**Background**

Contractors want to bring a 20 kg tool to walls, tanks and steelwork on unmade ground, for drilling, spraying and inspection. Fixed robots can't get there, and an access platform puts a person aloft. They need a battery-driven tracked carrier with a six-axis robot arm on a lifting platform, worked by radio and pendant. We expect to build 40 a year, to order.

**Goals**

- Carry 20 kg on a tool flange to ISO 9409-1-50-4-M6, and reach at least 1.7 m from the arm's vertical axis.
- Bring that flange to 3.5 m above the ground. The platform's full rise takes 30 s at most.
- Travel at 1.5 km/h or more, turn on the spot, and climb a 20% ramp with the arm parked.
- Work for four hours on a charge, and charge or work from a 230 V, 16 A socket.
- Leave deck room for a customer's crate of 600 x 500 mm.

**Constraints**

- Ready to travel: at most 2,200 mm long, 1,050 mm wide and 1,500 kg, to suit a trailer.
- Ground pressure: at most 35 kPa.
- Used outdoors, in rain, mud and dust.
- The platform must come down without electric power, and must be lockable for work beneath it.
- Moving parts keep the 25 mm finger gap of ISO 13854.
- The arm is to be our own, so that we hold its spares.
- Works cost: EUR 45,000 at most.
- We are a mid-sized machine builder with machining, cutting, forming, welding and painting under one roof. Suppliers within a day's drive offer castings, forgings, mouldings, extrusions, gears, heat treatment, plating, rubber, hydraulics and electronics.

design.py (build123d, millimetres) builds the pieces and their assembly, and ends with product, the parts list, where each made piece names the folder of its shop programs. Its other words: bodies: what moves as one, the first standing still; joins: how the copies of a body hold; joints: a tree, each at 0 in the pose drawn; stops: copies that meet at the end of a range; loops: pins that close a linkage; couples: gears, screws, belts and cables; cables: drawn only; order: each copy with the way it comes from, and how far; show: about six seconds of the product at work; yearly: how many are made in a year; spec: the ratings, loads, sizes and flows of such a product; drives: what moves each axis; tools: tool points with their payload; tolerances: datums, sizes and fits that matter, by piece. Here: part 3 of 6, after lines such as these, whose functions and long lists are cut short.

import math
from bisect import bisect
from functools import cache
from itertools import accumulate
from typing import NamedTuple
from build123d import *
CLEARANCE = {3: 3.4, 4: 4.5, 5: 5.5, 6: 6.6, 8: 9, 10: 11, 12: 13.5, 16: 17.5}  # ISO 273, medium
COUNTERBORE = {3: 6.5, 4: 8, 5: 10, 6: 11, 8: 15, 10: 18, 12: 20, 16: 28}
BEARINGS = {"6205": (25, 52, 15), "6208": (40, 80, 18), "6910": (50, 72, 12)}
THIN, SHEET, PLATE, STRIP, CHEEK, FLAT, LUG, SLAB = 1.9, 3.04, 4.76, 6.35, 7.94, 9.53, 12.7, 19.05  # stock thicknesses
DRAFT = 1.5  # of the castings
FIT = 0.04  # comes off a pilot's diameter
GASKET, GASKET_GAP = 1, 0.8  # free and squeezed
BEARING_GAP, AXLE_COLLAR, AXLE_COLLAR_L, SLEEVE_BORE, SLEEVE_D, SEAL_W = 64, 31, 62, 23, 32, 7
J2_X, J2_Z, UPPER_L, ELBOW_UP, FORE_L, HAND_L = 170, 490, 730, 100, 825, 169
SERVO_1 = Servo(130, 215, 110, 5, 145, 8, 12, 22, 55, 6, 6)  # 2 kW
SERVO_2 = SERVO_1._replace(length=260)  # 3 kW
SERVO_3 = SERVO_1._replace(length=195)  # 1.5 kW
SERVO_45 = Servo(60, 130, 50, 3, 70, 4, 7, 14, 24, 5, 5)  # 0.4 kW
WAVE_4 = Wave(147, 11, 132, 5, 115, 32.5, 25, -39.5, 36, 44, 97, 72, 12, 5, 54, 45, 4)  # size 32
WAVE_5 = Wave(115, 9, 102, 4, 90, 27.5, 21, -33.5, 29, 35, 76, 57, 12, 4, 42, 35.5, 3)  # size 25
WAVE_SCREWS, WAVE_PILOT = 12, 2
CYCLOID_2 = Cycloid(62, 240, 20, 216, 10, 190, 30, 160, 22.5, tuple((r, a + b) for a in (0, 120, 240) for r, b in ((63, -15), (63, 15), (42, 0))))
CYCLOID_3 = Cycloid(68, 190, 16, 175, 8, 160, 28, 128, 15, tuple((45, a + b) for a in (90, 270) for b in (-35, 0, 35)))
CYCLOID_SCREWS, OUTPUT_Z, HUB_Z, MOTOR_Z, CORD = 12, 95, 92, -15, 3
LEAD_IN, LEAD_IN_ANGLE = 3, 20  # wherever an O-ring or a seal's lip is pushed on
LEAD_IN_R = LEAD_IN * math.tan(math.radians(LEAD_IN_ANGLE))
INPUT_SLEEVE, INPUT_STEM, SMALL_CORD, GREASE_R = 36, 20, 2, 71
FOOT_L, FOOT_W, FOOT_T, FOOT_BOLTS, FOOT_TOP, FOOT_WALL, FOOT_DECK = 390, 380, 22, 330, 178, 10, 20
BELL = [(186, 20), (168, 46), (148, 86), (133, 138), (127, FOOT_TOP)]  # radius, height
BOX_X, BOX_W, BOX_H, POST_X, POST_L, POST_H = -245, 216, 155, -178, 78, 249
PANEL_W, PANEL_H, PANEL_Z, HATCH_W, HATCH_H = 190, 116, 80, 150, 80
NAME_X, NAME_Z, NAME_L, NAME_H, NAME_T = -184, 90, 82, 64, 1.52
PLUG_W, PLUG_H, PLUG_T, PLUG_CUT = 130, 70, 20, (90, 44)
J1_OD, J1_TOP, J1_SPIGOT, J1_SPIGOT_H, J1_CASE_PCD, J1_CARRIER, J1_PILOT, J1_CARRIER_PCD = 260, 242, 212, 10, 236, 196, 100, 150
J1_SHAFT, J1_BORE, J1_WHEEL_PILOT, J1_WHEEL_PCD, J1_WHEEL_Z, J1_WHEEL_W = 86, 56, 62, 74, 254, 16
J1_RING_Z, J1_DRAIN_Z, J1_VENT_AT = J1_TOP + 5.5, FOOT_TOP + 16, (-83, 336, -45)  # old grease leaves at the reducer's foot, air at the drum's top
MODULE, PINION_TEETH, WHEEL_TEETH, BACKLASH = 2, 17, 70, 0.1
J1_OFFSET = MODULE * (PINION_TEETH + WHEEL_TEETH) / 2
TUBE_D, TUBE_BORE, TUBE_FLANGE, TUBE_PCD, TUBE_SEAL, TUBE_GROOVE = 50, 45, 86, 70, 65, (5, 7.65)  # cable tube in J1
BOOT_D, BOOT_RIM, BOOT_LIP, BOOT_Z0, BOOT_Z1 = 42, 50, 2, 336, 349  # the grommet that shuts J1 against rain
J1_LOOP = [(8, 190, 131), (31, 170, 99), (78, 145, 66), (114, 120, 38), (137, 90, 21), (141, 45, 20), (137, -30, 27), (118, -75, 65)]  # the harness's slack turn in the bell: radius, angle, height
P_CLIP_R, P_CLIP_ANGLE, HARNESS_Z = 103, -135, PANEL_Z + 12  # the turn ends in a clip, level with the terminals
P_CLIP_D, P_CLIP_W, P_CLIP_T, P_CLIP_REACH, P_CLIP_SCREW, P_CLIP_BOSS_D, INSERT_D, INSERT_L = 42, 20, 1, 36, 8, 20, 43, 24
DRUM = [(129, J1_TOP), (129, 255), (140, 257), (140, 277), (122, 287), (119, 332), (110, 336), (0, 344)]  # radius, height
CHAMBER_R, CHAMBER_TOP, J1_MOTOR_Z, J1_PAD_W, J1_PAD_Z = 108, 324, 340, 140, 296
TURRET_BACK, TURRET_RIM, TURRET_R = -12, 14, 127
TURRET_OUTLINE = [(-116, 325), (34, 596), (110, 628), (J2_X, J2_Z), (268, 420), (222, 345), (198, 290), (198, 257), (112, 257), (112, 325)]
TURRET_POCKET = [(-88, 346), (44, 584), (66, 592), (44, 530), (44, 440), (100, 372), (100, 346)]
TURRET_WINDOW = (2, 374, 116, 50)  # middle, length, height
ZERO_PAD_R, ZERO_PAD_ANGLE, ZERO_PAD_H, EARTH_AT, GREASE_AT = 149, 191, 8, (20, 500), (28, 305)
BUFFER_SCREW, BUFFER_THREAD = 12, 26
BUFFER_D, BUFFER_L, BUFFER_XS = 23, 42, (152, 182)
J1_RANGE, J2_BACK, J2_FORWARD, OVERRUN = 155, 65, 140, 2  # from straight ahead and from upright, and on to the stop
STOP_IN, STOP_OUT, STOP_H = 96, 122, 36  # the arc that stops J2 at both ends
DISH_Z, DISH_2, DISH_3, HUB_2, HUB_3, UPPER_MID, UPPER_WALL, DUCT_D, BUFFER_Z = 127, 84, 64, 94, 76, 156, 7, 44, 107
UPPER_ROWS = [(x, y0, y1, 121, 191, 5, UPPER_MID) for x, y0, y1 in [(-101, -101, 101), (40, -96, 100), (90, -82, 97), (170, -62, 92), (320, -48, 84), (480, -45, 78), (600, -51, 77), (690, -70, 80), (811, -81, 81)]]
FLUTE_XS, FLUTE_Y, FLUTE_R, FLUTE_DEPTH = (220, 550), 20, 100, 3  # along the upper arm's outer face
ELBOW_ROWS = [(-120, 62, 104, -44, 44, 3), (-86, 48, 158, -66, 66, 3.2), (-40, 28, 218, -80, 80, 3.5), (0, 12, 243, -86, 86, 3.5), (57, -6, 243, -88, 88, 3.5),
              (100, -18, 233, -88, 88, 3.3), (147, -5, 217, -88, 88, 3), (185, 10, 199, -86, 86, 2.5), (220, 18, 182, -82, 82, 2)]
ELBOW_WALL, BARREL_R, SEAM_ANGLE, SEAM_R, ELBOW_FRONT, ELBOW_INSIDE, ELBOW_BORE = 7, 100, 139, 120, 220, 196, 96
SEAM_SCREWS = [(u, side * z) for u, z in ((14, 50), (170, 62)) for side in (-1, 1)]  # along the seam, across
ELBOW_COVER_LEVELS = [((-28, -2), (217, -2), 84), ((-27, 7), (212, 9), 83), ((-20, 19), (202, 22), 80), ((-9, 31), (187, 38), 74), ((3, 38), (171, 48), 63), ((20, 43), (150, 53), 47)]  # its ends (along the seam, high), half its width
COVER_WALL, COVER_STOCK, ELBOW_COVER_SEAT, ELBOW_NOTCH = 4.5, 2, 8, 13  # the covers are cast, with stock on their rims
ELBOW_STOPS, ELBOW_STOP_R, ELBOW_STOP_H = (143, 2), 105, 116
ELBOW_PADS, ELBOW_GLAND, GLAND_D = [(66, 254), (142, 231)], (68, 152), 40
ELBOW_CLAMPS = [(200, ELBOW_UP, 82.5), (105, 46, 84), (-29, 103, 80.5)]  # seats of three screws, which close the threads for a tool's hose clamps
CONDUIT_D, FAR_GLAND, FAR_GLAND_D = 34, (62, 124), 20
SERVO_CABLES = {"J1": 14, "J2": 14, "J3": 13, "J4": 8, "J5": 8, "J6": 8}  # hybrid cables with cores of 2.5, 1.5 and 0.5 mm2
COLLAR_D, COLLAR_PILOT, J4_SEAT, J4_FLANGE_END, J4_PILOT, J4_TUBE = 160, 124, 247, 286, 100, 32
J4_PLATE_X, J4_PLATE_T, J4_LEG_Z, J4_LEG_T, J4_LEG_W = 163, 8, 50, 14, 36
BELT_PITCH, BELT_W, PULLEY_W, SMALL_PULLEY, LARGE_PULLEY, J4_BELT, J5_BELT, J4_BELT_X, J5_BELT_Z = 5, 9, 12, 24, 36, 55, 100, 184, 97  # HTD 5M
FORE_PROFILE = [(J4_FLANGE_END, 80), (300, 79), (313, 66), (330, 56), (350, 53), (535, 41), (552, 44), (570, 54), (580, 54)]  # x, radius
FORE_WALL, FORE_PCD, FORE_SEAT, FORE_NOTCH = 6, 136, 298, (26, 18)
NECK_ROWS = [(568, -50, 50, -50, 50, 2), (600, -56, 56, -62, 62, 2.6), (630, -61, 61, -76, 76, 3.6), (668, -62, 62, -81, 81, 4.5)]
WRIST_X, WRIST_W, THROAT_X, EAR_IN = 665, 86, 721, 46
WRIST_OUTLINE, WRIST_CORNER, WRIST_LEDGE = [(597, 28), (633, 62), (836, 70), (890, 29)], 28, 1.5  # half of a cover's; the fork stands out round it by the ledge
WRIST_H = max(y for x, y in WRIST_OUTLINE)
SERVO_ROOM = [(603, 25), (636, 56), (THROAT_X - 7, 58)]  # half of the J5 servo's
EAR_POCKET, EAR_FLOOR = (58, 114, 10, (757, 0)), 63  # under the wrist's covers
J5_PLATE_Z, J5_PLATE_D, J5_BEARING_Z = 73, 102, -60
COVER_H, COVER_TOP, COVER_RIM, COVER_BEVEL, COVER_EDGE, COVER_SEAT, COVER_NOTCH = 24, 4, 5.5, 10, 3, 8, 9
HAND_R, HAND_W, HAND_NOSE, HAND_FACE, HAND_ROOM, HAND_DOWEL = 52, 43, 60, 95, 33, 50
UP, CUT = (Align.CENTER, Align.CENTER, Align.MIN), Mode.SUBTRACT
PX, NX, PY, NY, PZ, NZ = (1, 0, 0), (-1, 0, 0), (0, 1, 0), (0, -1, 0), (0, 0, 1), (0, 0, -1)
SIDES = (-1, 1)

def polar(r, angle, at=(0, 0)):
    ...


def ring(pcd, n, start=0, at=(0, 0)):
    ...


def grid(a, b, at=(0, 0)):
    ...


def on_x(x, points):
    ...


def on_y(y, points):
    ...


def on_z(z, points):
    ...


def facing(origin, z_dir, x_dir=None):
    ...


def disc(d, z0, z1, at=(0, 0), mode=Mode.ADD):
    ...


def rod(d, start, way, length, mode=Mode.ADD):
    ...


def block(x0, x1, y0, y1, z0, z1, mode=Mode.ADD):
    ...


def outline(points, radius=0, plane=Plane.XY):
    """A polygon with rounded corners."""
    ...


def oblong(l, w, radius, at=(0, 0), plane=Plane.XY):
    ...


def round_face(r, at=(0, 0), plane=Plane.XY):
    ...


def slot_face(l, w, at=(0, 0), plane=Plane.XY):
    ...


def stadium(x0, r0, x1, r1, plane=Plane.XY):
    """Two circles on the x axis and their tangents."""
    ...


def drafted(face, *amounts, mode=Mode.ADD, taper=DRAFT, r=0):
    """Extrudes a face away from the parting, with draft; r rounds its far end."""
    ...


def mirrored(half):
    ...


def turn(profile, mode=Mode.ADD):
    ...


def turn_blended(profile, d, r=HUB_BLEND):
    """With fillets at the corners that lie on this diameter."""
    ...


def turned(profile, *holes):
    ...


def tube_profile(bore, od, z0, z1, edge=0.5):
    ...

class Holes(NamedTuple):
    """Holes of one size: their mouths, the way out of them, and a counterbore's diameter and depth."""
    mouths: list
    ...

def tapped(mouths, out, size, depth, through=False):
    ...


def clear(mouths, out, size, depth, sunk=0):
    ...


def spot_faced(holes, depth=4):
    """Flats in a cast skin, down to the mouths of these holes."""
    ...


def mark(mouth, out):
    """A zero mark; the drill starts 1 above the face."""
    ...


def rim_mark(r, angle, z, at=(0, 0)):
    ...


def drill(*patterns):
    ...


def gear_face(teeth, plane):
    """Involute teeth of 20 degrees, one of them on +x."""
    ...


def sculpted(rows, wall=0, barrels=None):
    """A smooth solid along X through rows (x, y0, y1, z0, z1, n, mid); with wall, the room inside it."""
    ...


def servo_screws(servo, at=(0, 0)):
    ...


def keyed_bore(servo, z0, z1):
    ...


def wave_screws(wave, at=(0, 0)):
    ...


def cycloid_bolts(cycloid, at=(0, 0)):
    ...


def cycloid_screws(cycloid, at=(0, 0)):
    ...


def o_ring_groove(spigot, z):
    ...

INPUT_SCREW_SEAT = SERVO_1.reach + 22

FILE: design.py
@cache
def make_input_gear():
    """Comes with each cycloidal reducer, and sits on the servo's shaft."""
    reach = SERVO_1.reach
    with BuildPart() as gear:
        turn([(0, 8), (INPUT_SLEEVE / 2, 8), (INPUT_SLEEVE / 2, reach + 8, 1), (INPUT_STEM / 2, reach + 8), (INPUT_STEM / 2, reach + 32, 1), (0, reach + 32)])
        keyed_bore(SERVO_1, 8, reach)
        drill(clear([(0, 0, reach + 32)], PZ, 6, 32, 10))
    return gear.part


J1_CASE_HOLES = clear(on_z(FOOT_TOP + 2, ring(J1_CASE_PCD, 12, 15)), NZ, 8, J1_TOP - FOOT_TOP - 2, 27)
J1_CARRIER_HOLES = tapped(on_z(FOOT_TOP, ring(J1_CARRIER_PCD, 8, 22.5)), NZ, 12, 26)
J1_TUBE_HOLES = tapped(on_z(FOOT_TOP - 5, ring(TUBE_PCD, 3)), NZ, 5, 10)
J1_SHAFT_HOLES = tapped(on_z(J1_WHEEL_Z, ring(J1_WHEEL_PCD, 6)), PZ, 5, 12)
J1_DRAIN = tapped([(0, J1_OD / 2 - 2, J1_DRAIN_Z)], PY, 10, (J1_OD - J1_CARRIER) / 2, True)


@cache
def make_j1_case():
    low, top, r = FOOT_TOP + 2, J1_TOP + J1_SPIGOT_H, J1_SPIGOT / 2 - FIT / 2
    with BuildPart() as case:
        turn([(J1_CARRIER / 2 + 0.05, low), (J1_OD / 2, low, 1), (J1_OD / 2, J1_TOP, 1), (r, J1_TOP), (r, top, 0.8), (J1_SHAFT / 2 + 0.1, top), (J1_SHAFT / 2 + 0.1, J1_TOP), (J1_CARRIER / 2 + 0.05, J1_TOP)])
        o_ring_groove(J1_SPIGOT, J1_RING_Z)
        drill(J1_CASE_HOLES, spot_faced(J1_DRAIN), J1_DRAIN)
    return case.part


@cache
def make_j1_carrier():
    pilot = J1_PILOT / 2 - FIT / 2
    return turned([(J1_BORE / 2 + LEAD_IN_R, FOOT_TOP - 5), (pilot, FOOT_TOP - 5, 0.8), (pilot, FOOT_TOP), (J1_CARRIER / 2, FOOT_TOP), (J1_CARRIER / 2, J1_TOP - 0.1), (J1_SHAFT / 2 + 0.1, J1_TOP - 0.1),
                   (J1_SHAFT / 2 + 0.1, FOOT_TOP + 20), (J1_BORE / 2, FOOT_TOP + 20), (J1_BORE / 2, FOOT_TOP - 5 + LEAD_IN)], J1_CARRIER_HOLES, J1_TUBE_HOLES)


@cache
def make_j1_shaft():
    low, pilot = FOOT_TOP + 20.1, J1_WHEEL_PILOT / 2 - FIT / 2
    return turned([(J1_BORE / 2, low), (J1_SHAFT / 2, low), (J1_SHAFT / 2, J1_WHEEL_Z), (pilot, J1_WHEEL_Z), (pilot, J1_WHEEL_Z + 5, 0.5), (J1_BORE / 2, J1_WHEEL_Z + 5)], J1_SHAFT_HOLES)


def pulley_r(teeth):
    return teeth * BELT_PITCH / (2 * math.pi)


def belt_centres(small, large, teeth):
    """The distance between two pulleys that a belt of so many teeth gives."""
    rest, step = (teeth - (small + large) / 2) * BELT_PITCH, pulley_r(large) - pulley_r(small)
    return (rest + math.sqrt(rest * rest - 8 * step * step)) / 4


J4_OFFSET, J5_OFFSET = belt_centres(SMALL_PULLEY, LARGE_PULLEY, J4_BELT), belt_centres(LARGE_PULLEY, LARGE_PULLEY, J5_BELT)
BELT_LAND, BELT_BACK, BELT_TOOTH = 0.57, 1.17, 1.94


def pulley_rim(teeth, z, side):
    """Teeth of an HTD 5M pulley about the belt's middle z, and a flange on one side. The other pulley has it on the other side, so the belt slides on."""
    r = pulley_r(teeth) - BELT_LAND
    groove = lambda k: [polar(r - deep, (k + share) * 360 / teeth) for share, deep in ((-0.38, 0), (-0.24, 2.16), (0.24, 2.16), (0.38, 0))]
    extrude(outline([p for k in range(teeth) for p in groove(k)], plane=Plane.XY.offset(z)), amount=PULLEY_W / 2, both=True)
    flange = z + side * (PULLEY_W - 1) / 2
    disc(2 * r + 5, flange - 0.5, flange + 0.5)


@cache
def make_motor_pulley(teeth, z, flange_side):
    """It sits on the servo's shaft, with its belt z above the servo's face."""
    with BuildPart() as pulley:
        pulley_rim(teeth, z, flange_side)
        disc(26, 9, SERVO_45.reach + 3)
        keyed_bore(SERVO_45, 9, SERVO_45.reach)
        disc(CLEARANCE[5], 9, z + PULLEY_W, mode=CUT)
        disc(12, SERVO_45.reach + 3, z + PULLEY_W, mode=CUT)
    return pulley.part

@cache
def make_input_pulley(wave, z, web):
    """It sits on the strain wave unit's input, with its belt at z and its screws' heads at web."""
    with BuildPart() as pulley:
        pulley_rim(LARGE_PULLEY, z, 1)
        if z + PULLEY_W / 2 < wave.in_z:
            disc(wave.in_d + 4, z + PULLEY_W / 2, wave.in_z + 2)
        disc(wave.in_d + FIT, wave.in_z, wave.in_z + 5, mode=CUT)
        if web > z - PULLEY_W / 2:
            disc(wave.in_d + 1, z - PULLEY_W, web, mode=CUT)
        disc(wave.bore, z - PULLEY_W, 0, mode=CUT)
        drill(clear(on_z(web, ring(wave.in_pcd, 6)), NZ, wave.in_screw, wave.in_z - web))
    return pulley.part


@cache
def make_belt(small, teeth):
    """The large pulley turns about the origin, the other one on +x."""
    r0, r1, c = pulley_r(LARGE_PULLEY), pulley_r(small), belt_centres(small, LARGE_PULLEY, teeth)
    pitch_line = stadium(0, r0, c, r1).outer_wire()

    def point(s, inward):
        share = s / teeth % 1
        at, way = pitch_line.position_at(share), pitch_line.tangent_at(share)
        side = Vector(-way.Y, way.X)
        at += side * math.copysign(inward, side.dot(Vector(c / 2, 0) - at))
        return at.X, at.Y

    with BuildPart() as belt:
        extrude(stadium(0, r0 + BELT_BACK, c, r1 + BELT_BACK), amount=BELT_W / 2, both=True)
        extrude(outline([point(k + s, BELT_LAND + h) for k in range(teeth) for s, h in ((-0.34, 0), (-0.16, BELT_TOOTH), (0.16, BELT_TOOTH), (0.34, 0))]), amount=BELT_W / 2, both=True, mode=CUT)
    return belt.part


@cache
def make_buffer():
    """Polyurethane, moulded on a hardened steel sleeve of 18 that the screw clamps. It stops an axis that is jogged past its limit, and is renewed after a crash."""
    return turned(tube_profile(BUFFER_SCREW + 0.5, BUFFER_D, 0, BUFFER_L))


# ================================================================ arm: foot
PANEL_X, NAME_Y = BOX_X + 1, 2 - BOX_W / 2
FOOT_BOLT_HOLES = Holes(on_z(FOOT_T + 1, grid(FOOT_BOLTS, FOOT_BOLTS)), PZ, CLEARANCE[16], FOOT_T + 1, sink=(34, 3))
FOOT_CARRIER_HOLES = Holes(on_z(FOOT_TOP - FOOT_DECK - 1, ring(J1_CARRIER_PCD, 8, 22.5)), NZ, CLEARANCE[12], FOOT_DECK + 1, sink=(22, 3))
PANEL_SCREWS = grid(PANEL_W - 18, PANEL_H - 18, (0, PANEL_Z))
FOOT_PANEL_HOLES = tapped(on_x(PANEL_X, PANEL_SCREWS), NX, 5, 10)
NAME_SCREWS = grid(NAME_L - 12, NAME_H - 12, (NAME_X, NAME_Z))
FOOT_NAME_HOLES = tapped(on_y(NAME_Y + 2, NAME_SCREWS), NY, 3, 6)
P_CLIP_SEAT, P_CLIP_BOSS_AT = HARNESS_Z + P_CLIP_D / 2 + P_CLIP_T, polar(P_CLIP_R - P_CLIP_REACH, P_CLIP_ANGLE)
FOOT_CLIP_HOLE = tapped([(*P_CLIP_BOSS_AT, P_CLIP_SEAT)], NZ, P_CLIP_SCREW, 16)
FOOT_MARK = mark((POST_X + POST_L / 2 - 14, 0, POST_H), PZ)


def bell(points):
    with BuildSketch(Plane.XZ) as sketch:
        with BuildLine():
            Spline(*points)
            Polyline(points[-1], (0, points[-1][1]), (0, points[0][1]), points[0])
        make_face()
    return sketch.sketch


def post_face(z, wall=0):
    """The stop of J1. Its flanks lie along the line of the two buffers, so that both meet it together."""
    slant = math.radians(180 - J1_RANGE - OVERRUN)
    front, knee, back = POST_X + POST_L / 2 - wall, -BUFFER_XS[1], POST_X - POST_L / 2 + wall
    half = [(x, -max(x, knee) * math.tan(slant) - (BUFFER_D / 2 + wall) / math.cos(slant)) for x in (front, knee, back)]
    return outline(mirrored(half), 7, Plane.XY.offset(z))


@cache
def foot_room():
    with BuildPart() as room:
        inner = [(r - FOOT_WALL - 3, z - 4) for r, z in BELL[:-1]] + [(BELL[-1][0] - FOOT_WALL, FOOT_TOP - FOOT_DECK)]
        revolve(bell([(inner[0][0] + 6, -6), *inner[1:]]), Axis.Z)
        drafted(oblong(150, BOX_W - 32, 12, (BOX_X + 90, 0), Plane.XY.offset(-6)), BOX_H - FOOT_WALL + 6, r=5)
        drafted(post_face(BOX_H - 20, 12), POST_H - BOX_H + 6, r=4)
        drafted(round_face(P_CLIP_BOSS_D / 2, P_CLIP_BOSS_AT, Plane.XY.offset(P_CLIP_SEAT)), FOOT_TOP - FOOT_DECK - P_CLIP_SEAT, mode=CUT, taper=-DRAFT)  # boss of the harness clip
        fillet(room.edges(Select.LAST).sort_by(Axis.Z)[-1], 3)
    return room.part


@cache
def foot_skin():
    with BuildPart() as foot:
        drafted(oblong(FOOT_L, FOOT_W, 14), FOOT_T, r=3)
        revolve(bell(BELL), Axis.Z)
        drafted(oblong(170, BOX_W, 10, (BOX_X + 82, 0)), BOX_H, r=5)  # connector box
        drafted(post_face(BOX_H - 5), POST_H - BOX_H + 5, r=4)
    return foot.part


@cache
def make_foot():
    with BuildPart() as foot:
        add(foot_skin())
        add(foot_room(), mode=CUT)
        block(BOX_X - 9, PANEL_X, -BOX_W, BOX_W, -1, BOX_H, CUT)  # seat of the connector plate
        extrude(oblong(HATCH_W, HATCH_H, 10, (0, PANEL_Z), Plane.YZ.offset(PANEL_X)), amount=24, mode=CUT)
        extrude(oblong(NAME_L + 6, NAME_H + 6, 5, (NAME_X, NAME_Z), Plane.XZ.offset(-NAME_Y - 2)), amount=6, mode=CUT)
        turn([(0, FOOT_TOP - FOOT_DECK - 1), (J1_PILOT / 2, FOOT_TOP - FOOT_DECK - 1), (J1_PILOT / 2, FOOT_TOP - 0.5), (J1_PILOT / 2 + 0.5, FOOT_TOP), (0, FOOT_TOP)], CUT)
        drill(FOOT_BOLT_HOLES, FOOT_CARRIER_HOLES, FOOT_PANEL_HOLES, FOOT_NAME_HOLES, FOOT_CLIP_HOLE, FOOT_MARK)
    return foot.part


PLUG_SCREWS = grid(PLUG_W - 16, PLUG_H - 16)
PANEL_PLUG_HOLES = tapped(on_z(PLATE, PLUG_SCREWS), PZ, 4, PLATE, True)


@cache
def make_connector_plate():
    with BuildPart() as plate:
        extrude(oblong(PANEL_W, PANEL_H, 5), amount=PLATE)
        extrude(oblong(*PLUG_CUT, 3), amount=PLATE, mode=CUT)
        drill(clear(on_z(PLATE, grid(PANEL_W - 18, PANEL_H - 18)), PZ, 5, PLATE), PANEL_PLUG_HOLES)
    return plate.part


PLUG_DEPTH = 50


@cache
def make_foot_connector():
    """Its lid is shut; behind the plate it carries the harness's terminals and the encoders' battery."""
    with BuildPart() as plug:
        extrude(oblong(PLUG_W, PLUG_H, 4), amount=4)
        extrude(oblong(PLUG_W - 32, PLUG_H - 2, 6), amount=PLUG_T)
        extrude(oblong(PLUG_CUT[0] - 2, PLUG_CUT[1] - 2, 3), amount=-PLUG_DEPTH)
        drill(clear(on_z(4, PLUG_SCREWS), PZ, 4, 4))
    return plug.part


@cache
def make_name_plate():
    with BuildPart() as plate:
        extrude(oblong(NAME_L, NAME_H, 3), amount=NAME_T)
        drill(clear(on_z(NAME_T, grid(NAME_L - 12, NAME_H - 12)), PZ, 3, NAME_T))
    return plate.part


TUBE_TOP = BOOT_Z0 - BOOT_LIP - 2 - (FOOT_TOP - 5)
TUBE_PILOT, TUBE_WAIST = J1_BORE - 2 * FIT, J1_BORE - 1.6 * SMALL_CORD
J1_TUBE = [(TUBE_BORE / 2, -5, 1), (TUBE_FLANGE / 2, -5), (TUBE_FLANGE / 2, 0), (TUBE_PILOT / 2, 0), (TUBE_PILOT / 2, TUBE_GROOVE[0]), (TUBE_WAIST / 2, TUBE_GROOVE[0]), (TUBE_WAIST / 2, TUBE_GROOVE[1]),
           (TUBE_PILOT / 2, TUBE_GROOVE[1]), (TUBE_PILOT / 2, 12, 0.8), (TUBE_D / 2, 12), (TUBE_D / 2, TUBE_TOP - LEAD_IN), (TUBE_D / 2 - LEAD_IN_R, TUBE_TOP), (TUBE_BORE / 2, TUBE_TOP, 0.5)]
TUBE_FLANGE_HOLES = clear(on_z(-5, ring(TUBE_PCD, 3)), NZ, 5, 5)


@cache
def make_j1_cable_tube():
    return turned(J1_TUBE, TUBE_FLANGE_HOLES)


BOOT_WAYS = dict(zip(("J3", "J1", "J2", "J6", "J5", "J4"), ring(23, 3, 90) + ring(29, 3, 30)))  # round the earth lead
EARTH_LEAD_D = 5


def harness_ways(z0, z1):
    disc(EARTH_LEAD_D, z0, z1, mode=CUT)
    for axis, at in BOOT_WAYS.items():
        disc(SERVO_CABLES[axis], z0, z1, at, CUT)


@cache
def make_j1_grommet():
    """It grips each cable and turns with the turret. Its rim lies on the pocket's floor, and is cut back beside the J1 servo; its slits are left out"""
    r, floor, low = BOOT_D / 2 + 0.05, TURRET_POCKET[0][1] + 1, BOOT_Z0 - BOOT_LIP
    with BuildPart() as grommet:
        turn([(0, low), (r - 0.5, low), (r + 1.5, BOOT_Z0), (r, BOOT_Z0), (r, floor), (BOOT_RIM / 2, floor), (BOOT_RIM / 2, BOOT_Z1, 1), (0, BOOT_Z1)])
        block(-BOOT_RIM, BOOT_RIM, J1_OFFSET - SERVO_1.side / 2 - 0.5, BOOT_RIM, floor, BOOT_Z1, CUT)
        harness_ways(low, BOOT_Z1)
    return grommet.part


@cache
def make_harness_clip():
    """A P-clip round z: its screw draws both ends of the band together on the boss."""
    r = P_CLIP_D / 2 + P_CLIP_T
    with BuildPart() as clip:
        disc(2 * r, -P_CLIP_W / 2, P_CLIP_W / 2)
        block(0, P_CLIP_REACH + P_CLIP_W / 2, r - 2 * P_CLIP_T, r, -P_CLIP_W / 2, P_CLIP_W / 2)
        Hole(P_CLIP_D / 2)
        drill(clear([(P_CLIP_REACH, r, 0)], PY, P_CLIP_SCREW, 2 * P_CLIP_T))
    return clip.part


@cache
def make_clip_insert():
    """Drawn at its free size: the clip squeezes it onto each cable. Its slits are left out"""
    with BuildPart() as insert:
        turn(mirrored([(0, -INSERT_L / 2), (INSERT_D / 2, -INSERT_L / 2, 1)]))
        harness_ways(-INSERT_L / 2, INSERT_L / 2)
    return insert.part


def loop_frames(count=40):
    """Frames along the harness's slack turn, from the tube's mouth to the clip's insert; z points back to the turret."""
    points = [(0, 0, FOOT_TOP - 10), *((*polar(r, angle), z) for r, angle, z in J1_LOOP), (P_CLIP * Pos(0, 0, INSERT_L / 2)).position]
    path = Edge.make_spline([Vector(p) for p in points], [Vector(NZ), -P_CLIP.z_axis.direction], scale=False)
    frames, across = [], Vector(PX)
    for k in range(count + 1):
        way = path % (k / count)
        across -= way * across.dot(way)
        frames.append(facing(path @ (k / count), -way, across))
    return frames


P_CLIP = facing((*polar(P_CLIP_R, P_CLIP_ANGLE), HARNESS_Z), polar(1, P_CLIP_ANGLE + 90), polar(-1, P_CLIP_ANGLE))
LOOP_FRAMES = loop_frames()
INSERT = LOOP_FRAMES[-1] * Pos(0, 0, -INSERT_L / 2)


J1_WHEEL = tube_profile(J1_WHEEL_PILOT, MODULE * (WHEEL_TEETH + 2), 0, J1_WHEEL_W)
J1_WHEEL_HOLES = clear(on_z(J1_WHEEL_W, ring(J1_WHEEL_PCD, 6)), PZ, 5, J1_WHEEL_W)
PINION_END, PINION_W = J1_MOTOR_Z - J1_WHEEL_Z + 1, J1_WHEEL_W + 2
PINION_R, PINION_NECK, PINION_SLEEVE = MODULE * (PINION_TEETH + 2) / 2, 13, 34
NECK_START, NECK_BLEND = SERVO_1.reach + 2, 1.5  # the hob runs out into the neck
J1_PINION = [(SERVO_1.shaft / 2 + 0.01, 8, 0.5), (PINION_SLEEVE / 2, 8, 0.5), (PINION_SLEEVE / 2, NECK_START), (PINION_NECK, NECK_START), (PINION_NECK, PINION_END - PINION_W),
             (PINION_R, PINION_END - PINION_W), (PINION_R, PINION_END), (5.5, PINION_END), (5.5, INPUT_SCREW_SEAT), (3.3, INPUT_SCREW_SEAT), (3.3, SERVO_1.reach), (SERVO_1.shaft / 2 + 0.01, SERVO_1.reach)]


@cache
def make_j1_wheel():
    with BuildPart() as wheel:
        extrude(gear_face(WHEEL_TEETH, Plane.XY), amount=J1_WHEEL_W, dir=PZ)
        turn([(0, 0), (J1_WHEEL_PILOT / 2 + 0.5, 0), (J1_WHEEL_PILOT / 2, 0.5), (J1_WHEEL_PILOT / 2, J1_WHEEL_W), (0, J1_WHEEL_W)], CUT)
        drill(J1_WHEEL_HOLES)
    return wheel.part


@cache
def make_j1_pinion():
    with BuildPart() as pinion:
        turn_blended(J1_PINION, 2 * PINION_NECK, NECK_BLEND)
        disc(4 * PINION_R, PINION_END - PINION_W, PINION_END, mode=CUT)
        extrude(gear_face(PINION_TEETH, Plane.XY.offset(PINION_END - PINION_W)), amount=PINION_W, dir=PZ)
        drill(clear([(0, 0, PINION_END)], PZ, 6, PINION_W, PINION_END - INPUT_SCREW_SEAT))
        with BuildSketch(Plane.YZ):  # the keyway is a slot through the sleeve
            with Locations((0, SERVO_1.reach / 2)):
                SlotOverall(SERVO_1.reach, SERVO_1.key + 0.02, rotation=90)
        extrude(amount=PINION_SLEEVE, mode=CUT)
    return pinion.part


# ================================================================ arm: turret
J2_AT, J1_MOTOR_AT = (J2_X, J2_Z), (0, -J1_OFFSET)
ZERO_PAD = polar(ZERO_PAD_R, ZERO_PAD_ANGLE, J2_AT)
TURRET_FACE = CYCLOID_2.seat
TURRET_HOLES = {
    "J1 case": tapped(on_y(J1_TOP, ring(J1_CASE_PCD, 12, 15)), NY, 8, 18),
    "J1 buffers": tapped(on_y(257, [(x, 0) for x in BUFFER_XS]), NY, BUFFER_SCREW, BUFFER_THREAD),
    "J1 servo": tapped(on_y(J1_MOTOR_Z, servo_screws(SERVO_1, J1_MOTOR_AT)), PY, 8, 15),
    "J2 case": tapped(on_z(TURRET_FACE, cycloid_screws(CYCLOID_2, J2_AT)), PZ, 10, 19),
    "J2 servo": tapped(on_z(MOTOR_Z, servo_screws(SERVO_2, J2_AT)), NZ, 8, 16, True),
    "J2 grease": tapped(on_z(MOTOR_Z, ring(2 * GREASE_R, 2, at=J2_AT)), NZ, 6, 16, True),
    "earth": tapped(on_z(TURRET_FACE, [EARTH_AT]), PZ, 8, TURRET_RIM + 1, True),
    "grease": tapped(on_z(DRUM[5][0] - 4, [GREASE_AT]), PZ, 10, 14, True),
    "vent": tapped([J1_VENT_AT], PY, 10, J1_VENT_AT[1] - CHAMBER_TOP, True)}
J1_VENT_SEAT = spot_faced(TURRET_HOLES["vent"])
TURRET_MARKS = [mark((-DRUM[2][0], (DRUM[2][1] + DRUM[3][1]) / 2, 0), NX), mark((*ZERO_PAD, TURRET_FACE + ZERO_PAD_H), PZ)]


@cache
def turret_skin():
    with BuildPart() as turret:
        revolve(outline([(0, J1_TOP), *DRUM]), Axis.Y)
        drafted(outline(TURRET_OUTLINE), TURRET_FACE, TURRET_BACK)
        drafted(round_face(TURRET_R, J2_AT), TURRET_FACE, MOTOR_Z)
        drafted(oblong(J1_PAD_W, J1_MOTOR_Z - J1_PAD_Z + 8, 6, (0, (J1_MOTOR_Z + J1_PAD_Z) / 2 + 2)), -J1_OFFSET - J1_PAD_W / 2)  # pad of the J1 servo
        drafted(oblong(22, 20, 3, ZERO_PAD, Plane.XY.offset(TURRET_FACE - 1)), ZERO_PAD_H + 1, taper=5)  # zero mark of J2
        drafted(outline(TURRET_POCKET, 6, Plane.XY.offset(TURRET_BACK)), TURRET_FACE - TURRET_RIM - TURRET_BACK, mode=CUT, r=4)
        drafted(oblong(*TURRET_WINDOW[2:], 16, TURRET_WINDOW[:2], Plane.XY.offset(TURRET_FACE)), -TURRET_RIM - 1, mode=CUT, taper=3)  # the conduit comes out here
        drafted(round_face(CYCLOID_2.spigot / 2 - 3, J2_AT, Plane.XY.offset(TURRET_FACE)), 1 - TURRET_FACE, mode=CUT, r=6)
    return turret.part


@cache
def turret_room():
    """The grease chamber of the J1 gears."""
    with BuildPart() as room:
        neck = J1_SPIGOT / 2 - 3
        revolve(outline([(0, J1_TOP - 1), (neck, J1_TOP - 1), (neck, J1_TOP + J1_SPIGOT_H - 2), (CHAMBER_R, J1_TOP + J1_SPIGOT_H), (CHAMBER_R, CHAMBER_TOP - 8), (CHAMBER_R - 8, CHAMBER_TOP), (0, CHAMBER_TOP)]), Axis.Y)
    return room.part


def seat_bore(d, mouth, out, depth, sealed=False):
    """A bore with a lead-in of 0.5; sealed, with the long one that an O-ring needs."""
    wide, long = (LEAD_IN_R, LEAD_IN) if sealed else (0.5, 0.5)
    with Locations(facing(mouth, -Vector(out))):
        Cylinder(d / 2, depth, align=UP, mode=CUT)
        Cone(d / 2 + wide, d / 2, long, align=UP, mode=CUT)


SERVO_GLAND, SERVO_GLAND_H = SERVO_1.pilot + 2.8 * SMALL_CORD, 0.75 * SMALL_CORD


def servo_seat(mouth, out, depth):
    """The pilot bore of a large servo, and the step for the O-ring under its flange."""
    rod(SERVO_GLAND, mouth, -Vector(out), SERVO_GLAND_H, CUT)
    seat_bore(SERVO_1.pilot, Vector(mouth) - Vector(out) * SERVO_GLAND_H, out, depth - SERVO_GLAND_H)


@cache
def make_turret():
    with BuildPart() as turret:
        add(turret_skin())
        add(turret_room(), mode=CUT)
        seat_bore(J1_SPIGOT, (0, J1_TOP, 0), NY, J1_SPIGOT_H + 1, sealed=True)
        rod(TUBE_SEAL, (0, CHAMBER_TOP - 1, 0), PY, SEAL_W + 1, CUT)
        rod(TUBE_D + 2, (0, CHAMBER_TOP, 0), PY, BOOT_Z0 - CHAMBER_TOP, CUT)
        rod(BOOT_D, (0, BOOT_Z0, 0), PY, BOOT_Z1 - BOOT_Z0, CUT)
        block(-J1_PAD_W / 2 - 2, J1_PAD_W / 2 + 2, J1_MOTOR_Z, J1_MOTOR_Z + 10, -2 * J1_OFFSET, SERVO_1.side / 2 + 2 - J1_OFFSET, CUT)
        servo_seat((0, J1_MOTOR_Z, -J1_OFFSET), PY, SERVO_1.boss + 1)
        rod(2 * PINION_R + 2, (0, J1_MOTOR_Z, -J1_OFFSET), NY, J1_MOTOR_Z - J1_PAD_Z, CUT)
        seat_bore(CYCLOID_2.spigot, (*J2_AT, TURRET_FACE), PZ, CYCLOID_2.depth + 1, sealed=True)
        servo_seat((*J2_AT, MOTOR_Z), NZ, 17)
        rod(20, TURRET_HOLES["grease"].mouths[0], PZ, 12, CUT)
        drill(J1_VENT_SEAT, *TURRET_HOLES.values(), *TURRET_MARKS)
    return turret.part


# The arc lies on the J2 reducer's flange, under five of its screws. The buffer meets either end along its side, close to its root.
STOP_ENDS = (J2_BACK + OVERRUN - 90, 270 - J2_FORWARD - OVERRUN)  # where the buffer then points
STOP_SCREWS = [(x, y) for x, y in cycloid_screws(CYCLOID_2) if STOP_ENDS[0] < math.degrees(math.atan2(y, x)) < STOP_ENDS[1]]
STOP_MIDDLE, STOP_HALF = sum(STOP_ENDS) / 2, (STOP_ENDS[1] - STOP_ENDS[0]) / 2
STOP_HOLES = clear([tuple(Vector(x, y, STOP_H).rotate(Axis.Z, -STOP_MIDDLE)) for x, y in STOP_SCREWS], PZ, CYCLOID_2.screw, STOP_H, 11)


def stop_face(z=0):
    ends = lambda r: [polar(r, side * (STOP_HALF - math.degrees(math.asin(BUFFER_D / 2 / r)))) for side in SIDES]
    with BuildSketch(Plane.XY.offset(z)) as sketch:
        with BuildLine():
            for r in (STOP_IN, STOP_OUT):
                ThreePointArc(ends(r)[0], (r, 0), ends(r)[1])
            for inner, outer in zip(ends(STOP_IN), ends(STOP_OUT)):
                Line(inner, outer)
        make_face()
        fillet(sketch.vertices(), 2)
    return sketch.sketch.face()


@cache
def make_stop_arc():
    with BuildPart() as arc:
        extrude(stop_face(), amount=STOP_H, dir=PZ)
        drill(STOP_HOLES)
    return arc.part


# ================================================================ arm: upper arm
J3_AT = (UPPER_L, 0)
UPPER_HUBS = [((0, 0), HUB_2, DISH_2, CYCLOID_2), (J3_AT, HUB_3, DISH_3, CYCLOID_3)]
UPPER_BOLT_HOLES = [Holes(on_z(DISH_Z + 1, cycloid_bolts(c, at)), PZ, CLEARANCE[12], DISH_Z + 1 - OUTPUT_Z, sink=(COUNTERBORE[12], 3)) for at, hub, dish, c in UPPER_HUBS]
UPPER_FLATS = [at[0] - hub + 4 for at, hub, dish, c in UPPER_HUBS]
UPPER_BUFFER_HOLES = tapped([(x, 0, BUFFER_Z) for x in UPPER_FLATS], NX, BUFFER_SCREW, BUFFER_THREAD)
DUCT_Y, J3_MARK_ANGLE = (6, 4), 135
UPPER_MARKS = [rim_mark(HUB_2 - 1.5, ZERO_PAD_ANGLE - 90, HUB_Z + 8), rim_mark(HUB_3 - 1.5, J3_MARK_ANGLE, HUB_Z + 8, J3_AT)]
# Beside each dish, two screws close the threads for a tool's hose clamp; a fifth is for a clip.
CLAMP_XS, CLAMP_YS, CLAMP_SEAT, CLIP_AT = (105, 643), (-28, 48), 189.5, (595, -12)
UPPER_CLAMP_HOLES = tapped(on_z(CLAMP_SEAT, [*((x, y) for x in CLAMP_XS for y in CLAMP_YS), CLIP_AT]), PZ, 5, UPPER_WALL, True)
UPPER_CLAMP_SEATS = spot_faced(UPPER_CLAMP_HOLES)


def flute(wall=0):
    """A shallow trough with round ends."""
    (x0, x1), r, z = FLUTE_XS, FLUTE_R + wall, UPPER_ROWS[0][4] + FLUTE_R - FLUTE_DEPTH
    with BuildSketch(Plane.XZ.offset(-FLUTE_Y), mode=Mode.PRIVATE) as half:
        with Locations(((x0 + x1) / 2, z)):
            SlotCenterToCenter(x1 - x0, 2 * r)
            Rectangle(2 * UPPER_L, 2 * r, align=(Align.CENTER, Align.MAX), mode=CUT)
    revolve(half.sketch, Axis((0, FLUTE_Y, z), PX), mode=CUT)


@cache
def upper_arm_skin():
    with BuildPart() as arm:
        add(sculpted(UPPER_ROWS, barrels=(UPPER_ROWS[0][2], UPPER_ROWS[-1][2])))
        flute()
        for at, hub, dish, cycloid in UPPER_HUBS:
            drafted(round_face(hub, at, Plane.XY.offset(UPPER_MID)), HUB_Z - UPPER_MID)
    return arm.part


@cache
def upper_arm_room():
    """The two dishes, the hollow between them and the ducts of the conduit."""
    first, last = UPPER_ROWS[2], UPPER_ROWS[-3]
    with BuildPart() as room:
        add(sculpted([(DISH_2 + 12, *first[1:]), *UPPER_ROWS[3:-2], (UPPER_L - DISH_3 - 12, last[1] - 6, *last[2:])], UPPER_WALL))
        flute(UPPER_WALL)
        for (at, hub, dish, cycloid), y, way in zip(UPPER_HUBS, DUCT_Y, (PX, NX)):
            with BuildPart(Plane(origin=(*at, 0))) as hollow:
                with Locations((0, 0, DISH_Z)):
                    Cone(dish - 2, dish + 1, 100, align=UP)
                fillet(hollow.edges().sort_by(Axis.Z)[0], 5)
            rod(DUCT_D, (at[0] + way[0] * (dish - 15), y, UPPER_MID), way, 40)
    return room.part


@cache
def make_upper_arm():
    with BuildPart() as arm:
        add(upper_arm_skin())
        add(upper_arm_room(), mode=CUT)
        for (at, hub, dish, cycloid), flat in zip(UPPER_HUBS, UPPER_FLATS):
            seat_bore(cycloid.out_d, (*at, HUB_Z), NZ, OUTPUT_Z - HUB_Z)
            block(flat - 8, flat, -40, 40, HUB_Z, BUFFER_Z + BUFFER_D / 2 + 1, CUT)  # seat of the buffer
        drill(*UPPER_BOLT_HOLES, UPPER_BUFFER_HOLES, UPPER_CLAMP_SEATS, UPPER_CLAMP_HOLES, *UPPER_MARKS)
    return arm.part


# ================================================================ arm: elbow
SEAM_OUT = (*polar(1, SEAM_ANGLE), 0)
SEAM = Plane(origin=(*polar(SEAM_R, SEAM_ANGLE), 0), z_dir=SEAM_OUT, x_dir=(*polar(1, SEAM_ANGLE - 90), 0))
J4_AT = (ELBOW_UP, 0)
J4_LEG_SCREWS = [(ELBOW_UP + y, side * (J4_LEG_Z + J4_LEG_T / 2 - 2)) for y in (-10, 10) for side in SIDES]
J4_BORE_FLOOR = J4_SEAT - WAVE_4.depth - 1.5
GLAND_Z, J3_CASE_SEAT, J3_SERVO_SEAT = 92, CYCLOID_3.od + 5, SERVO_3.pcd + 31
ELBOW_HOLES = {
    "J3 case": tapped(on_z(CYCLOID_3.seat, cycloid_screws(CYCLOID_3)), PZ, 8, 18),
    "J3 servo": tapped(on_z(MOTOR_Z, servo_screws(SERVO_3)), NZ, 8, 16, True),
    "J3 grease": tapped(on_z(MOTOR_Z, ring(2 * GREASE_R, 2)), NZ, 6, 16, True),
    "J4 unit": tapped(on_x(ELBOW_FRONT, wave_screws(WAVE_4, J4_AT)), PX, 5, 14),
    "bracket": clear(on_x(J4_BORE_FLOOR, J4_LEG_SCREWS), PX, 5, J4_BORE_FLOOR - ELBOW_INSIDE, 6),
    "cover": tapped([tuple(SEAM.from_local_coords(p)) for p in SEAM_SCREWS], SEAM_OUT, 4, 10),
    "pads": tapped([(x, y, 0) for x, y in ELBOW_PADS], PY, 8, 10),
    "clamp": tapped(ELBOW_CLAMPS, PZ, 5, 10)}
ELBOW_CLAMP_SEAT, ELBOW_MARK = spot_faced(ELBOW_HOLES["clamp"], 5), rim_mark(BARREL_R - 0.5, J3_MARK_ANGLE + 90, CYCLOID_3.seat - 8)


@cache
def elbow_shell():
    """The housing's body, before the seam cuts it."""
    return sculpted(ELBOW_ROWS)


@cache
def elbow_skin():
    with BuildPart() as elbow:
        add(elbow_shell())
        drafted(round_face(BARREL_R + 1), CYCLOID_3.seat, MOTOR_Z)
        for angle in ELBOW_STOPS:  # the buffer of J3 meets these
            lug = Plane(origin=(*polar(ELBOW_STOP_R, angle), 0), x_dir=(*polar(1, angle), 0), z_dir=PZ)
            drafted(oblong(24, 34, 8, plane=lug), ELBOW_STOP_H, MOTOR_Z + 2, r=3)
        for x, y in ELBOW_PADS:  # pads for a tool's valves
            drafted(oblong(24, 30, 4, (x, y - 15)), 16, -16, taper=2)
        drafted(oblong(10, 40, 3, (ELBOW_FRONT - 17, 184)), 14, -14, taper=2)  # it points to the zero marks of J4
        drafted(round_face(GLAND_D / 2 + 16, ELBOW_GLAND), GLAND_Z, r=2)
        drafted(round_face(FAR_GLAND_D / 2 + 9, FAR_GLAND), -GLAND_Z)
        drafted(round_face(J3_CASE_SEAT / 2 - 0.5, plane=Plane.XY.offset(CYCLOID_3.seat)), 60, mode=CUT, taper=-DRAFT)
        drafted(round_face(J3_SERVO_SEAT / 2 - 0.5, plane=Plane.XY.offset(MOTOR_Z)), -80, mode=CUT, taper=-DRAFT)
        drafted(round_face(CYCLOID_3.spigot / 2 - 3, plane=Plane.XY.offset(CYCLOID_3.seat)), 1 - CYCLOID_3.seat, mode=CUT)
    return elbow.part


def seam_boss(at, plane):
    """The boss of a cover screw, which runs out into the wall."""
    return oblong(18, 60, 8, (at[0], at[1] + math.copysign(21, at[1])), plane)


@cache
def elbow_room():
    with BuildPart() as room:
        add(sculpted(ELBOW_ROWS, ELBOW_WALL))
        block(ELBOW_INSIDE - 2, 300, -50, 300, -100, 100, CUT)
        disc(2 * (BARREL_R + ELBOW_WALL - 1), -100, 100, mode=CUT)
        for at in SEAM_SCREWS:
            extrude(seam_boss(at, SEAM.offset(-18)), amount=23, mode=CUT)
    return room.part


@cache
def make_elbow_housing():
    with BuildPart() as elbow:
        add(elbow_skin())
        split(bisect_by=SEAM, keep=Keep.BOTTOM)
        add(elbow_room(), mode=CUT)
        disc(J3_CASE_SEAT, CYCLOID_3.seat, ELBOW_STOP_H, mode=CUT)
        disc(J3_SERVO_SEAT, -GLAND_Z, MOTOR_Z, mode=CUT)
        seat_bore(CYCLOID_3.spigot, (0, 0, CYCLOID_3.seat), PZ, CYCLOID_3.depth + 1, sealed=True)
        servo_seat((0, 0, MOTOR_Z), NZ, 17)
        seat_bore(COLLAR_PILOT, (ELBOW_FRONT, *J4_AT), PX, ELBOW_FRONT - J4_BORE_FLOOR)
        rod(ELBOW_BORE, (ELBOW_FRONT, *J4_AT), NX, 30, CUT)
        rod(2 * (J4_LEG_Z + J4_LEG_T + 4), (ELBOW_INSIDE, *J4_AT), NX, 6, CUT)  # seat of the J4 bracket
        disc(GLAND_D, 66, GLAND_Z, ELBOW_GLAND, CUT)
        disc(FAR_GLAND_D, -GLAND_Z, -72, FAR_GLAND, CUT)
        drill(ELBOW_CLAMP_SEAT, *ELBOW_HOLES.values(), ELBOW_MARK)
    return elbow.part


@cache
def elbow_rim():
    return elbow_shell().moved(SEAM.location.inverse()).split(Plane.XY).faces().filter_by(Plane.XY)[0].outer_wire()


def elbow_dome(wall=0):
    """A loft through levels that each have the shape of the housing's rim; with wall, the room inside it."""
    box, top, sections = elbow_rim().bounding_box(), ELBOW_COVER_LEVELS[-1], []
    rim = [elbow_rim().position_at(k / 28) for k in range(28)]
    for level in ELBOW_COVER_LEVELS:
        back, front = (Vector(u - way * 1.3 * wall, 0, z - wall * max(z, 0) / end[1]) for (u, z), end, way in zip(level[:2], top, SIDES))
        points = [back + (front - back) * ((p.X - box.min.X) / box.size.X) + Vector(0, (level[2] - wall) * p.Y / box.max.Y) for p in rim]
        sections.append(Wire([Edge.make_spline(points, periodic=True, parameters=list(range(len(points) + 1)))]))
    return Solid.make_loft(sections)


def elbow_notches(wall=0):
    """The screws sit in notches, which are open to the sides."""
    w, floor = ELBOW_NOTCH + 2 * wall, -COVER_STOCK - 1 if wall else ELBOW_COVER_SEAT + COVER_STOCK
    for u, v in SEAM_SCREWS:
        drafted(oblong(w, 40 + w, w / 2 - 0.5, (u, v + math.copysign(20, v)), Plane.XY.offset(floor)), 60, mode=CUT, taper=-2)


@cache
def elbow_cover_body(wall=0):
    """The cover as it is cast, but solid; with wall, its core."""
    with BuildPart() as body:
        add(elbow_dome(wall))
        elbow_notches(wall)
    return body.part


ELBOW_COVER_HOLES = clear(on_z(ELBOW_COVER_SEAT + COVER_STOCK, SEAM_SCREWS), PZ, 4, ELBOW_COVER_SEAT + COVER_STOCK, COVER_STOCK)


@cache
def make_elbow_cover():
    """It lies on the seam, z = 0."""
    with BuildPart() as cover:
        add(elbow_cover_body())
        add(elbow_cover_body(COVER_WALL), mode=CUT)
        split(bisect_by=Plane.XY)
        drill(ELBOW_COVER_HOLES)
    return cover.part

def arcs(wire, count, inset=0):
    """A closed convex curve as so many arcs, so far inside it."""
    def point(share):
        at, normal = wire.position_at(share % 1), wire.tangent_at(share % 1).cross(Vector(PZ))
        return at + normal * math.copysign(inset, normal.dot(wire.bounding_box().center() - at))

    return Wire([Edge.make_three_point_arc(*(point((k + t) / count) for t in (0, 0.5, 1))) for k in range(count)])


@cache
def make_elbow_gasket():
    rim = elbow_rim()
    with BuildPart() as gasket:
        extrude(Face(arcs(rim, 24)), amount=GASKET, dir=PZ)
        with BuildPart(mode=CUT):
            extrude(Face(arcs(rim, 24, ELBOW_WALL)), amount=GASKET, dir=PZ)
            for at in SEAM_SCREWS:
                extrude(seam_boss(at, Plane.XY), amount=GASKET, mode=CUT)
        drill(clear(on_z(GASKET, SEAM_SCREWS), PZ, 4, GASKET))
    return gasket.part


@cache
def make_fitting(hole, bore, rim):
    """It is pushed into its hole, and grips a cable or the conduit."""
    r = hole / 2 + 0.25
    return turned([(bore / 2, -12), (r, -12, 1), (r, 0), (r + rim, 0), (r + rim, 6, 2), (r + 2, 6), (r + 2, 20, 1.5), (bore / 2, 20)])


# The pieces round J4 are turned about z, which lies along the forearm from the elbow's axis.
COLLAR_END = J4_SEAT + WAVE_4.out_z - WAVE_PILOT - 1
J4_COLLAR = [(WAVE_4.body / 2, ELBOW_FRONT - 5, 0.5), (COLLAR_PILOT / 2 - FIT / 2, ELBOW_FRONT - 5, 0.5), (COLLAR_PILOT / 2 - FIT / 2, ELBOW_FRONT), (COLLAR_D / 2, ELBOW_FRONT, 0.5),
             (COLLAR_D / 2, COLLAR_END, 0.5), (WAVE_4.od / 2 + 1, COLLAR_END, 0.5), (WAVE_4.od / 2 + 1, J4_SEAT), (WAVE_4.body / 2, J4_SEAT, 0.5)]
J4_COLLAR_HOLES = clear(on_z(J4_SEAT, wave_screws(WAVE_4)), PZ, 5, J4_SEAT - ELBOW_FRONT)
J4_OUT = J4_SEAT + WAVE_4.out_z
J4_FLANGE = [(J4_TUBE / 2, J4_OUT, 0.5), (WAVE_4.out_d / 2, J4_OUT), (WAVE_4.out_d / 2, J4_OUT - WAVE_PILOT, 0.5), (COLLAR_D / 2, J4_OUT - WAVE_PILOT, 0.5), (COLLAR_D / 2, J4_FLANGE_END, 0.5),
             (J4_PILOT / 2 - FIT / 2, J4_FLANGE_END), (J4_PILOT / 2 - FIT / 2, J4_FLANGE_END + 4, 0.5), (J4_TUBE / 2, J4_FLANGE_END + 4, 0.5)]
J4_FLANGE_HOLES = [clear(on_z(J4_FLANGE_END + 4, ring(WAVE_4.out_pcd, WAVE_4.out_n, 15)), PZ, 5, J4_FLANGE_END + 4 - J4_OUT, 6),
                   tapped(on_z(J4_FLANGE_END, ring(FORE_PCD, 4, 45)), PZ, 8, J4_FLANGE_END - J4_OUT + WAVE_PILOT, True)]
J4_TUBE_START, J4_TUBE_END = J4_PLATE_X + J4_PLATE_T + 1, J4_FLANGE_END + 4
J4_COLLAR_MARK, J4_FLANGE_MARK = (rim_mark(COLLAR_D / 2, 0, COLLAR_END + z) for z in (-5, 6))
J4_CABLE_TUBE = [(J4_TUBE / 2 - 3, J4_TUBE_START, 1), (J4_TUBE / 2 - 0.3, J4_TUBE_START, 0.5), (J4_TUBE / 2 - 0.3, J4_OUT - 1), (J4_TUBE / 2 + 0.025, J4_OUT), (J4_TUBE / 2 + 0.025, J4_TUBE_END),
                 (J4_TUBE / 2 + 4, J4_TUBE_END), (J4_TUBE / 2 + 4, J4_TUBE_END + 3), (J4_TUBE / 2 - 3, J4_TUBE_END + 3, 1)]


@cache
def make_j4_collar():
    return turned(J4_COLLAR, J4_COLLAR_HOLES, J4_COLLAR_MARK)


@cache
def make_j4_flange():
    return turned(J4_FLANGE, *J4_FLANGE_HOLES, J4_FLANGE_MARK)


@cache
def make_j4_cable_tube():
    return turned(J4_CABLE_TUBE)


J4_LEG_H, J4_LEG_OUT, J4_PLATE_TOP = ELBOW_INSIDE - J4_PLATE_X, J4_LEG_Z + J4_LEG_T, J4_OFFSET + SERVO_45.side / 2
J4_BRACKET = [(-J4_LEG_W / 2, -J4_LEG_OUT), (J4_LEG_W / 2, -J4_LEG_OUT), (J4_PLATE_TOP, -31), (J4_PLATE_TOP, 31), (J4_LEG_W / 2, J4_LEG_OUT), (-J4_LEG_W / 2, J4_LEG_OUT)]
J4_BRACKET_HOLES = tapped(on_z(J4_LEG_H, [(y - ELBOW_UP, z) for y, z in J4_LEG_SCREWS]), PZ, 5, 12)
J4_SLACKEN, J4_TIGHTEN = 2.5, 1  # the servo slides so far, to fit and to tension the belt
J4_SLIDE, J4_SLOT_AT = J4_SLACKEN + J4_TIGHTEN, (J4_OFFSET + (J4_TIGHTEN - J4_SLACKEN) / 2, 0)
J4_SLOTS = [(SERVO_45.pilot + 0.2, J4_SLOT_AT), *((CLEARANCE[4], at) for at in servo_screws(SERVO_45, J4_SLOT_AT))]
NUT_PLATE_HOLES = tapped(on_z(PLATE, servo_screws(SERVO_45)), PZ, 4, PLATE, True)


@cache
def make_j4_bracket():
    """A bridge over the belt: the servo stands under it, on +x."""
    with BuildPart() as bracket:
        extrude(outline(J4_BRACKET, 3), amount=J4_LEG_H)
        block(-J4_LEG_W, 2 * J4_OFFSET, -J4_LEG_Z, J4_LEG_Z, J4_PLATE_T, J4_LEG_H, CUT)
        block(J4_LEG_W / 2, 2 * J4_OFFSET, -J4_LEG_OUT, J4_LEG_OUT, J4_PLATE_T, J4_LEG_H, CUT)
        for w, at in J4_SLOTS:
            extrude(slot_face(w + J4_SLIDE, w, at), amount=J4_PLATE_T, mode=CUT)
        disc(J4_TUBE - 4, 0, J4_PLATE_T, mode=CUT)
        drill(J4_BRACKET_HOLES)
    return bracket.part


@cache
def make_j4_nut_plate():
    with BuildPart() as plate:
        extrude(oblong(SERVO_45.side - 2, SERVO_45.side - 2, 4), amount=PLATE)
        Hole(23)  # the pulley passes it
        drill(NUT_PLATE_HOLES)
    return plate.part


# ================================================================ arm: forearm and wrist
J5_AT, J5_MOTOR_AT = (FORE_L, 0), (FORE_L - J5_OFFSET, 0)
J5_OUT = HAND_W - WAVE_PILOT
J5_SEAT = J5_OUT + WAVE_5.out_z - WAVE_5.flange
COVER_NOTCHES = [((603, 0), 180), ((FORE_L + 61, 0), 0), *(((x, side * y), side * 90) for x, y in ((658, 58), (815, 63)) for side in SIDES)]  # a screw, and the way its notch opens
COVER_SCREWS_5 = [at for at, angle in COVER_NOTCHES]
J5_PLATE_SCREWS, J5_PLATE_SEAT = grid(24, 86), J5_PLATE_D + 4
J5_BEARING_SEAT = BEARINGS["6910"][1]  # bored right through, in line with the reducer's seat; the outer ring floats in it
FORE_NOTCHES = ring(FORE_PCD, 4, 45)
FOREARM_HOLES = {
    "root": clear(on_x(J4_FLANGE_END, FORE_NOTCHES), NX, 8, FORE_SEAT - J4_FLANGE_END),
    "J5 unit": tapped(on_z(J5_SEAT, wave_screws(WAVE_5, J5_AT)), PZ, 4, J5_SEAT - EAR_IN, True),
    "plate": tapped(on_z(J5_PLATE_Z, [(J5_MOTOR_AT[0] + x, y) for x, y in J5_PLATE_SCREWS]), PZ, 5, 11),
    "near cover": tapped(on_z(WRIST_W, COVER_SCREWS_5), PZ, 4, 10),
    "far cover": tapped(on_z(-WRIST_W, COVER_SCREWS_5), NZ, 4, 10)}
FOREARM_MARK = mark((WRIST_OUTLINE[-1][0] + WRIST_LEDGE + 0.7, 0, EAR_IN + 5), PX)


def wrist_face(out=0, z=0):
    """The outline of a wrist cover, or one so far outside it."""
    face = outline(mirrored(WRIST_OUTLINE), WRIST_CORNER, Plane.XY.offset(z))
    return Face(face.outer_wire().offset_2d(out)) if out else face


def ear_pocket(side):
    drafted(oblong(*EAR_POCKET, Plane.XY.offset(side * (EAR_FLOOR + 30))), -side * 30, mode=CUT, r=5)


@cache
def forearm_skin():
    with BuildPart() as arm:
        with BuildSketch():
            with BuildLine():
                FilletPolyline(*FORE_PROFILE, radius=14)
                Polyline(FORE_PROFILE[-1], (FORE_PROFILE[-1][0] + 12, 0), (J4_FLANGE_END, 0), FORE_PROFILE[0])
            make_face()
        revolve(axis=Axis.X)
        add(sculpted(NECK_ROWS))
        drafted(wrist_face(WRIST_LEDGE + WRIST_W * math.tan(math.radians(DRAFT))), WRIST_W, -WRIST_W)
        for side in SIDES:
            ear_pocket(side)
    return arm.part


@cache
def forearm_room():
    """The bore, the J5 servo's room with its two windows, and the fork's gap."""
    with BuildPart() as room:
        bore = [(J4_FLANGE_END - 1, 47), (345, 47), (535, 41 - FORE_WALL), (554, 37), (574, 45), (600, 48), (630, 53), (650, 53)]
        revolve(outline([(bore[0][0], 0), *bore, (bore[-1][0], 0)]), Axis.X)
        far = Plane.XY.offset(-J5_PLATE_Z)
        extrude(outline(mirrored(SERVO_ROOM), 14, far), amount=2 * J5_PLATE_Z - 16, dir=PZ)
        extrude(oblong(40, 64, 14, (WRIST_X - 33, 0), far), amount=2 * J5_PLATE_Z - 7)
        extrude(oblong(76, 70, 12, J5_MOTOR_AT), amount=WRIST_W + 1, both=True)
        extrude(oblong(200, 2 * EAR_IN, 10, (THROAT_X + 100, 0), Plane.XZ), amount=WRIST_H + 10, both=True)
    return room.part


@cache
def make_forearm():
    with BuildPart() as arm:
        add(forearm_skin())
        add(forearm_room(), mode=CUT)
        seat_bore(J4_PILOT, (J4_FLANGE_END, 0, 0), NX, 5)
        for y, z in FORE_NOTCHES:  # pockets of the root screws
            extrude(oblong(44, FORE_NOTCH[0], 5, (FORE_SEAT + 22, y), Plane.XY.offset(z - math.copysign(FORE_NOTCH[1] / 2, z))), amount=math.copysign(40, z), mode=CUT)
        disc(J5_PLATE_SEAT, J5_PLATE_Z, WRIST_W, J5_MOTOR_AT, CUT)
        disc(WAVE_5.od + 1, J5_SEAT, WRIST_W, J5_AT, CUT)
        seat_bore(WAVE_5.body, (*J5_AT, J5_SEAT), PZ, J5_SEAT - EAR_IN + 1)
        disc(WAVE_5.od + 1, -WRIST_W, J5_BEARING_Z, J5_AT, CUT)
        seat_bore(J5_BEARING_SEAT, (*J5_AT, J5_BEARING_Z), NZ, -J5_BEARING_Z)
        drill(*FOREARM_HOLES.values(), FOREARM_MARK)
    return arm.part


WRIST_COVER_HOLES = clear(on_z(COVER_SEAT, COVER_SCREWS_5), PZ, 4, COVER_SEAT)


def wrist_notches(w, z):
    return [slot_face(w + 12, w, (6, 0), Plane(origin=(*at, z), x_dir=(*polar(1, angle), 0), z_dir=PZ)) for at, angle in COVER_NOTCHES]


def wrist_shell(inset, knee, top):
    """A drafted skirt, and a bevel from the knee up."""
    with BuildPart(mode=Mode.PRIVATE) as shell:
        drafted(wrist_face(-inset, -COVER_STOCK), top + COVER_STOCK, taper=2)
        chamfer(shell.edges().group_by(Axis.Z)[-1], top - knee)
        fillet([edge for edge in shell.edges().filter_by(Plane.XY) if edge.center().Z > 0], COVER_EDGE)
    return shell.part


@cache
def wrist_cover_skin():
    return wrist_shell(0, COVER_H - COVER_BEVEL, COVER_H)


@cache
def wrist_cover_room():
    with BuildPart() as room:
        add(wrist_shell(COVER_RIM, COVER_H - COVER_BEVEL - 1, COVER_H - COVER_TOP))
        for boss in wrist_notches(COVER_NOTCH + 6, -COVER_STOCK - 1):
            drafted(boss, COVER_H + COVER_STOCK, mode=CUT, taper=-2)
    return room.part


@cache
def make_wrist_cover():
    with BuildPart() as cover:
        add(wrist_cover_skin())
        add(wrist_cover_room(), mode=CUT)
        split(bisect_by=Plane.XY)
        for notch in wrist_notches(COVER_NOTCH, COVER_SEAT):
            extrude(notch, amount=COVER_H, mode=CUT)
        drill(WRIST_COVER_HOLES)
    return cover.part
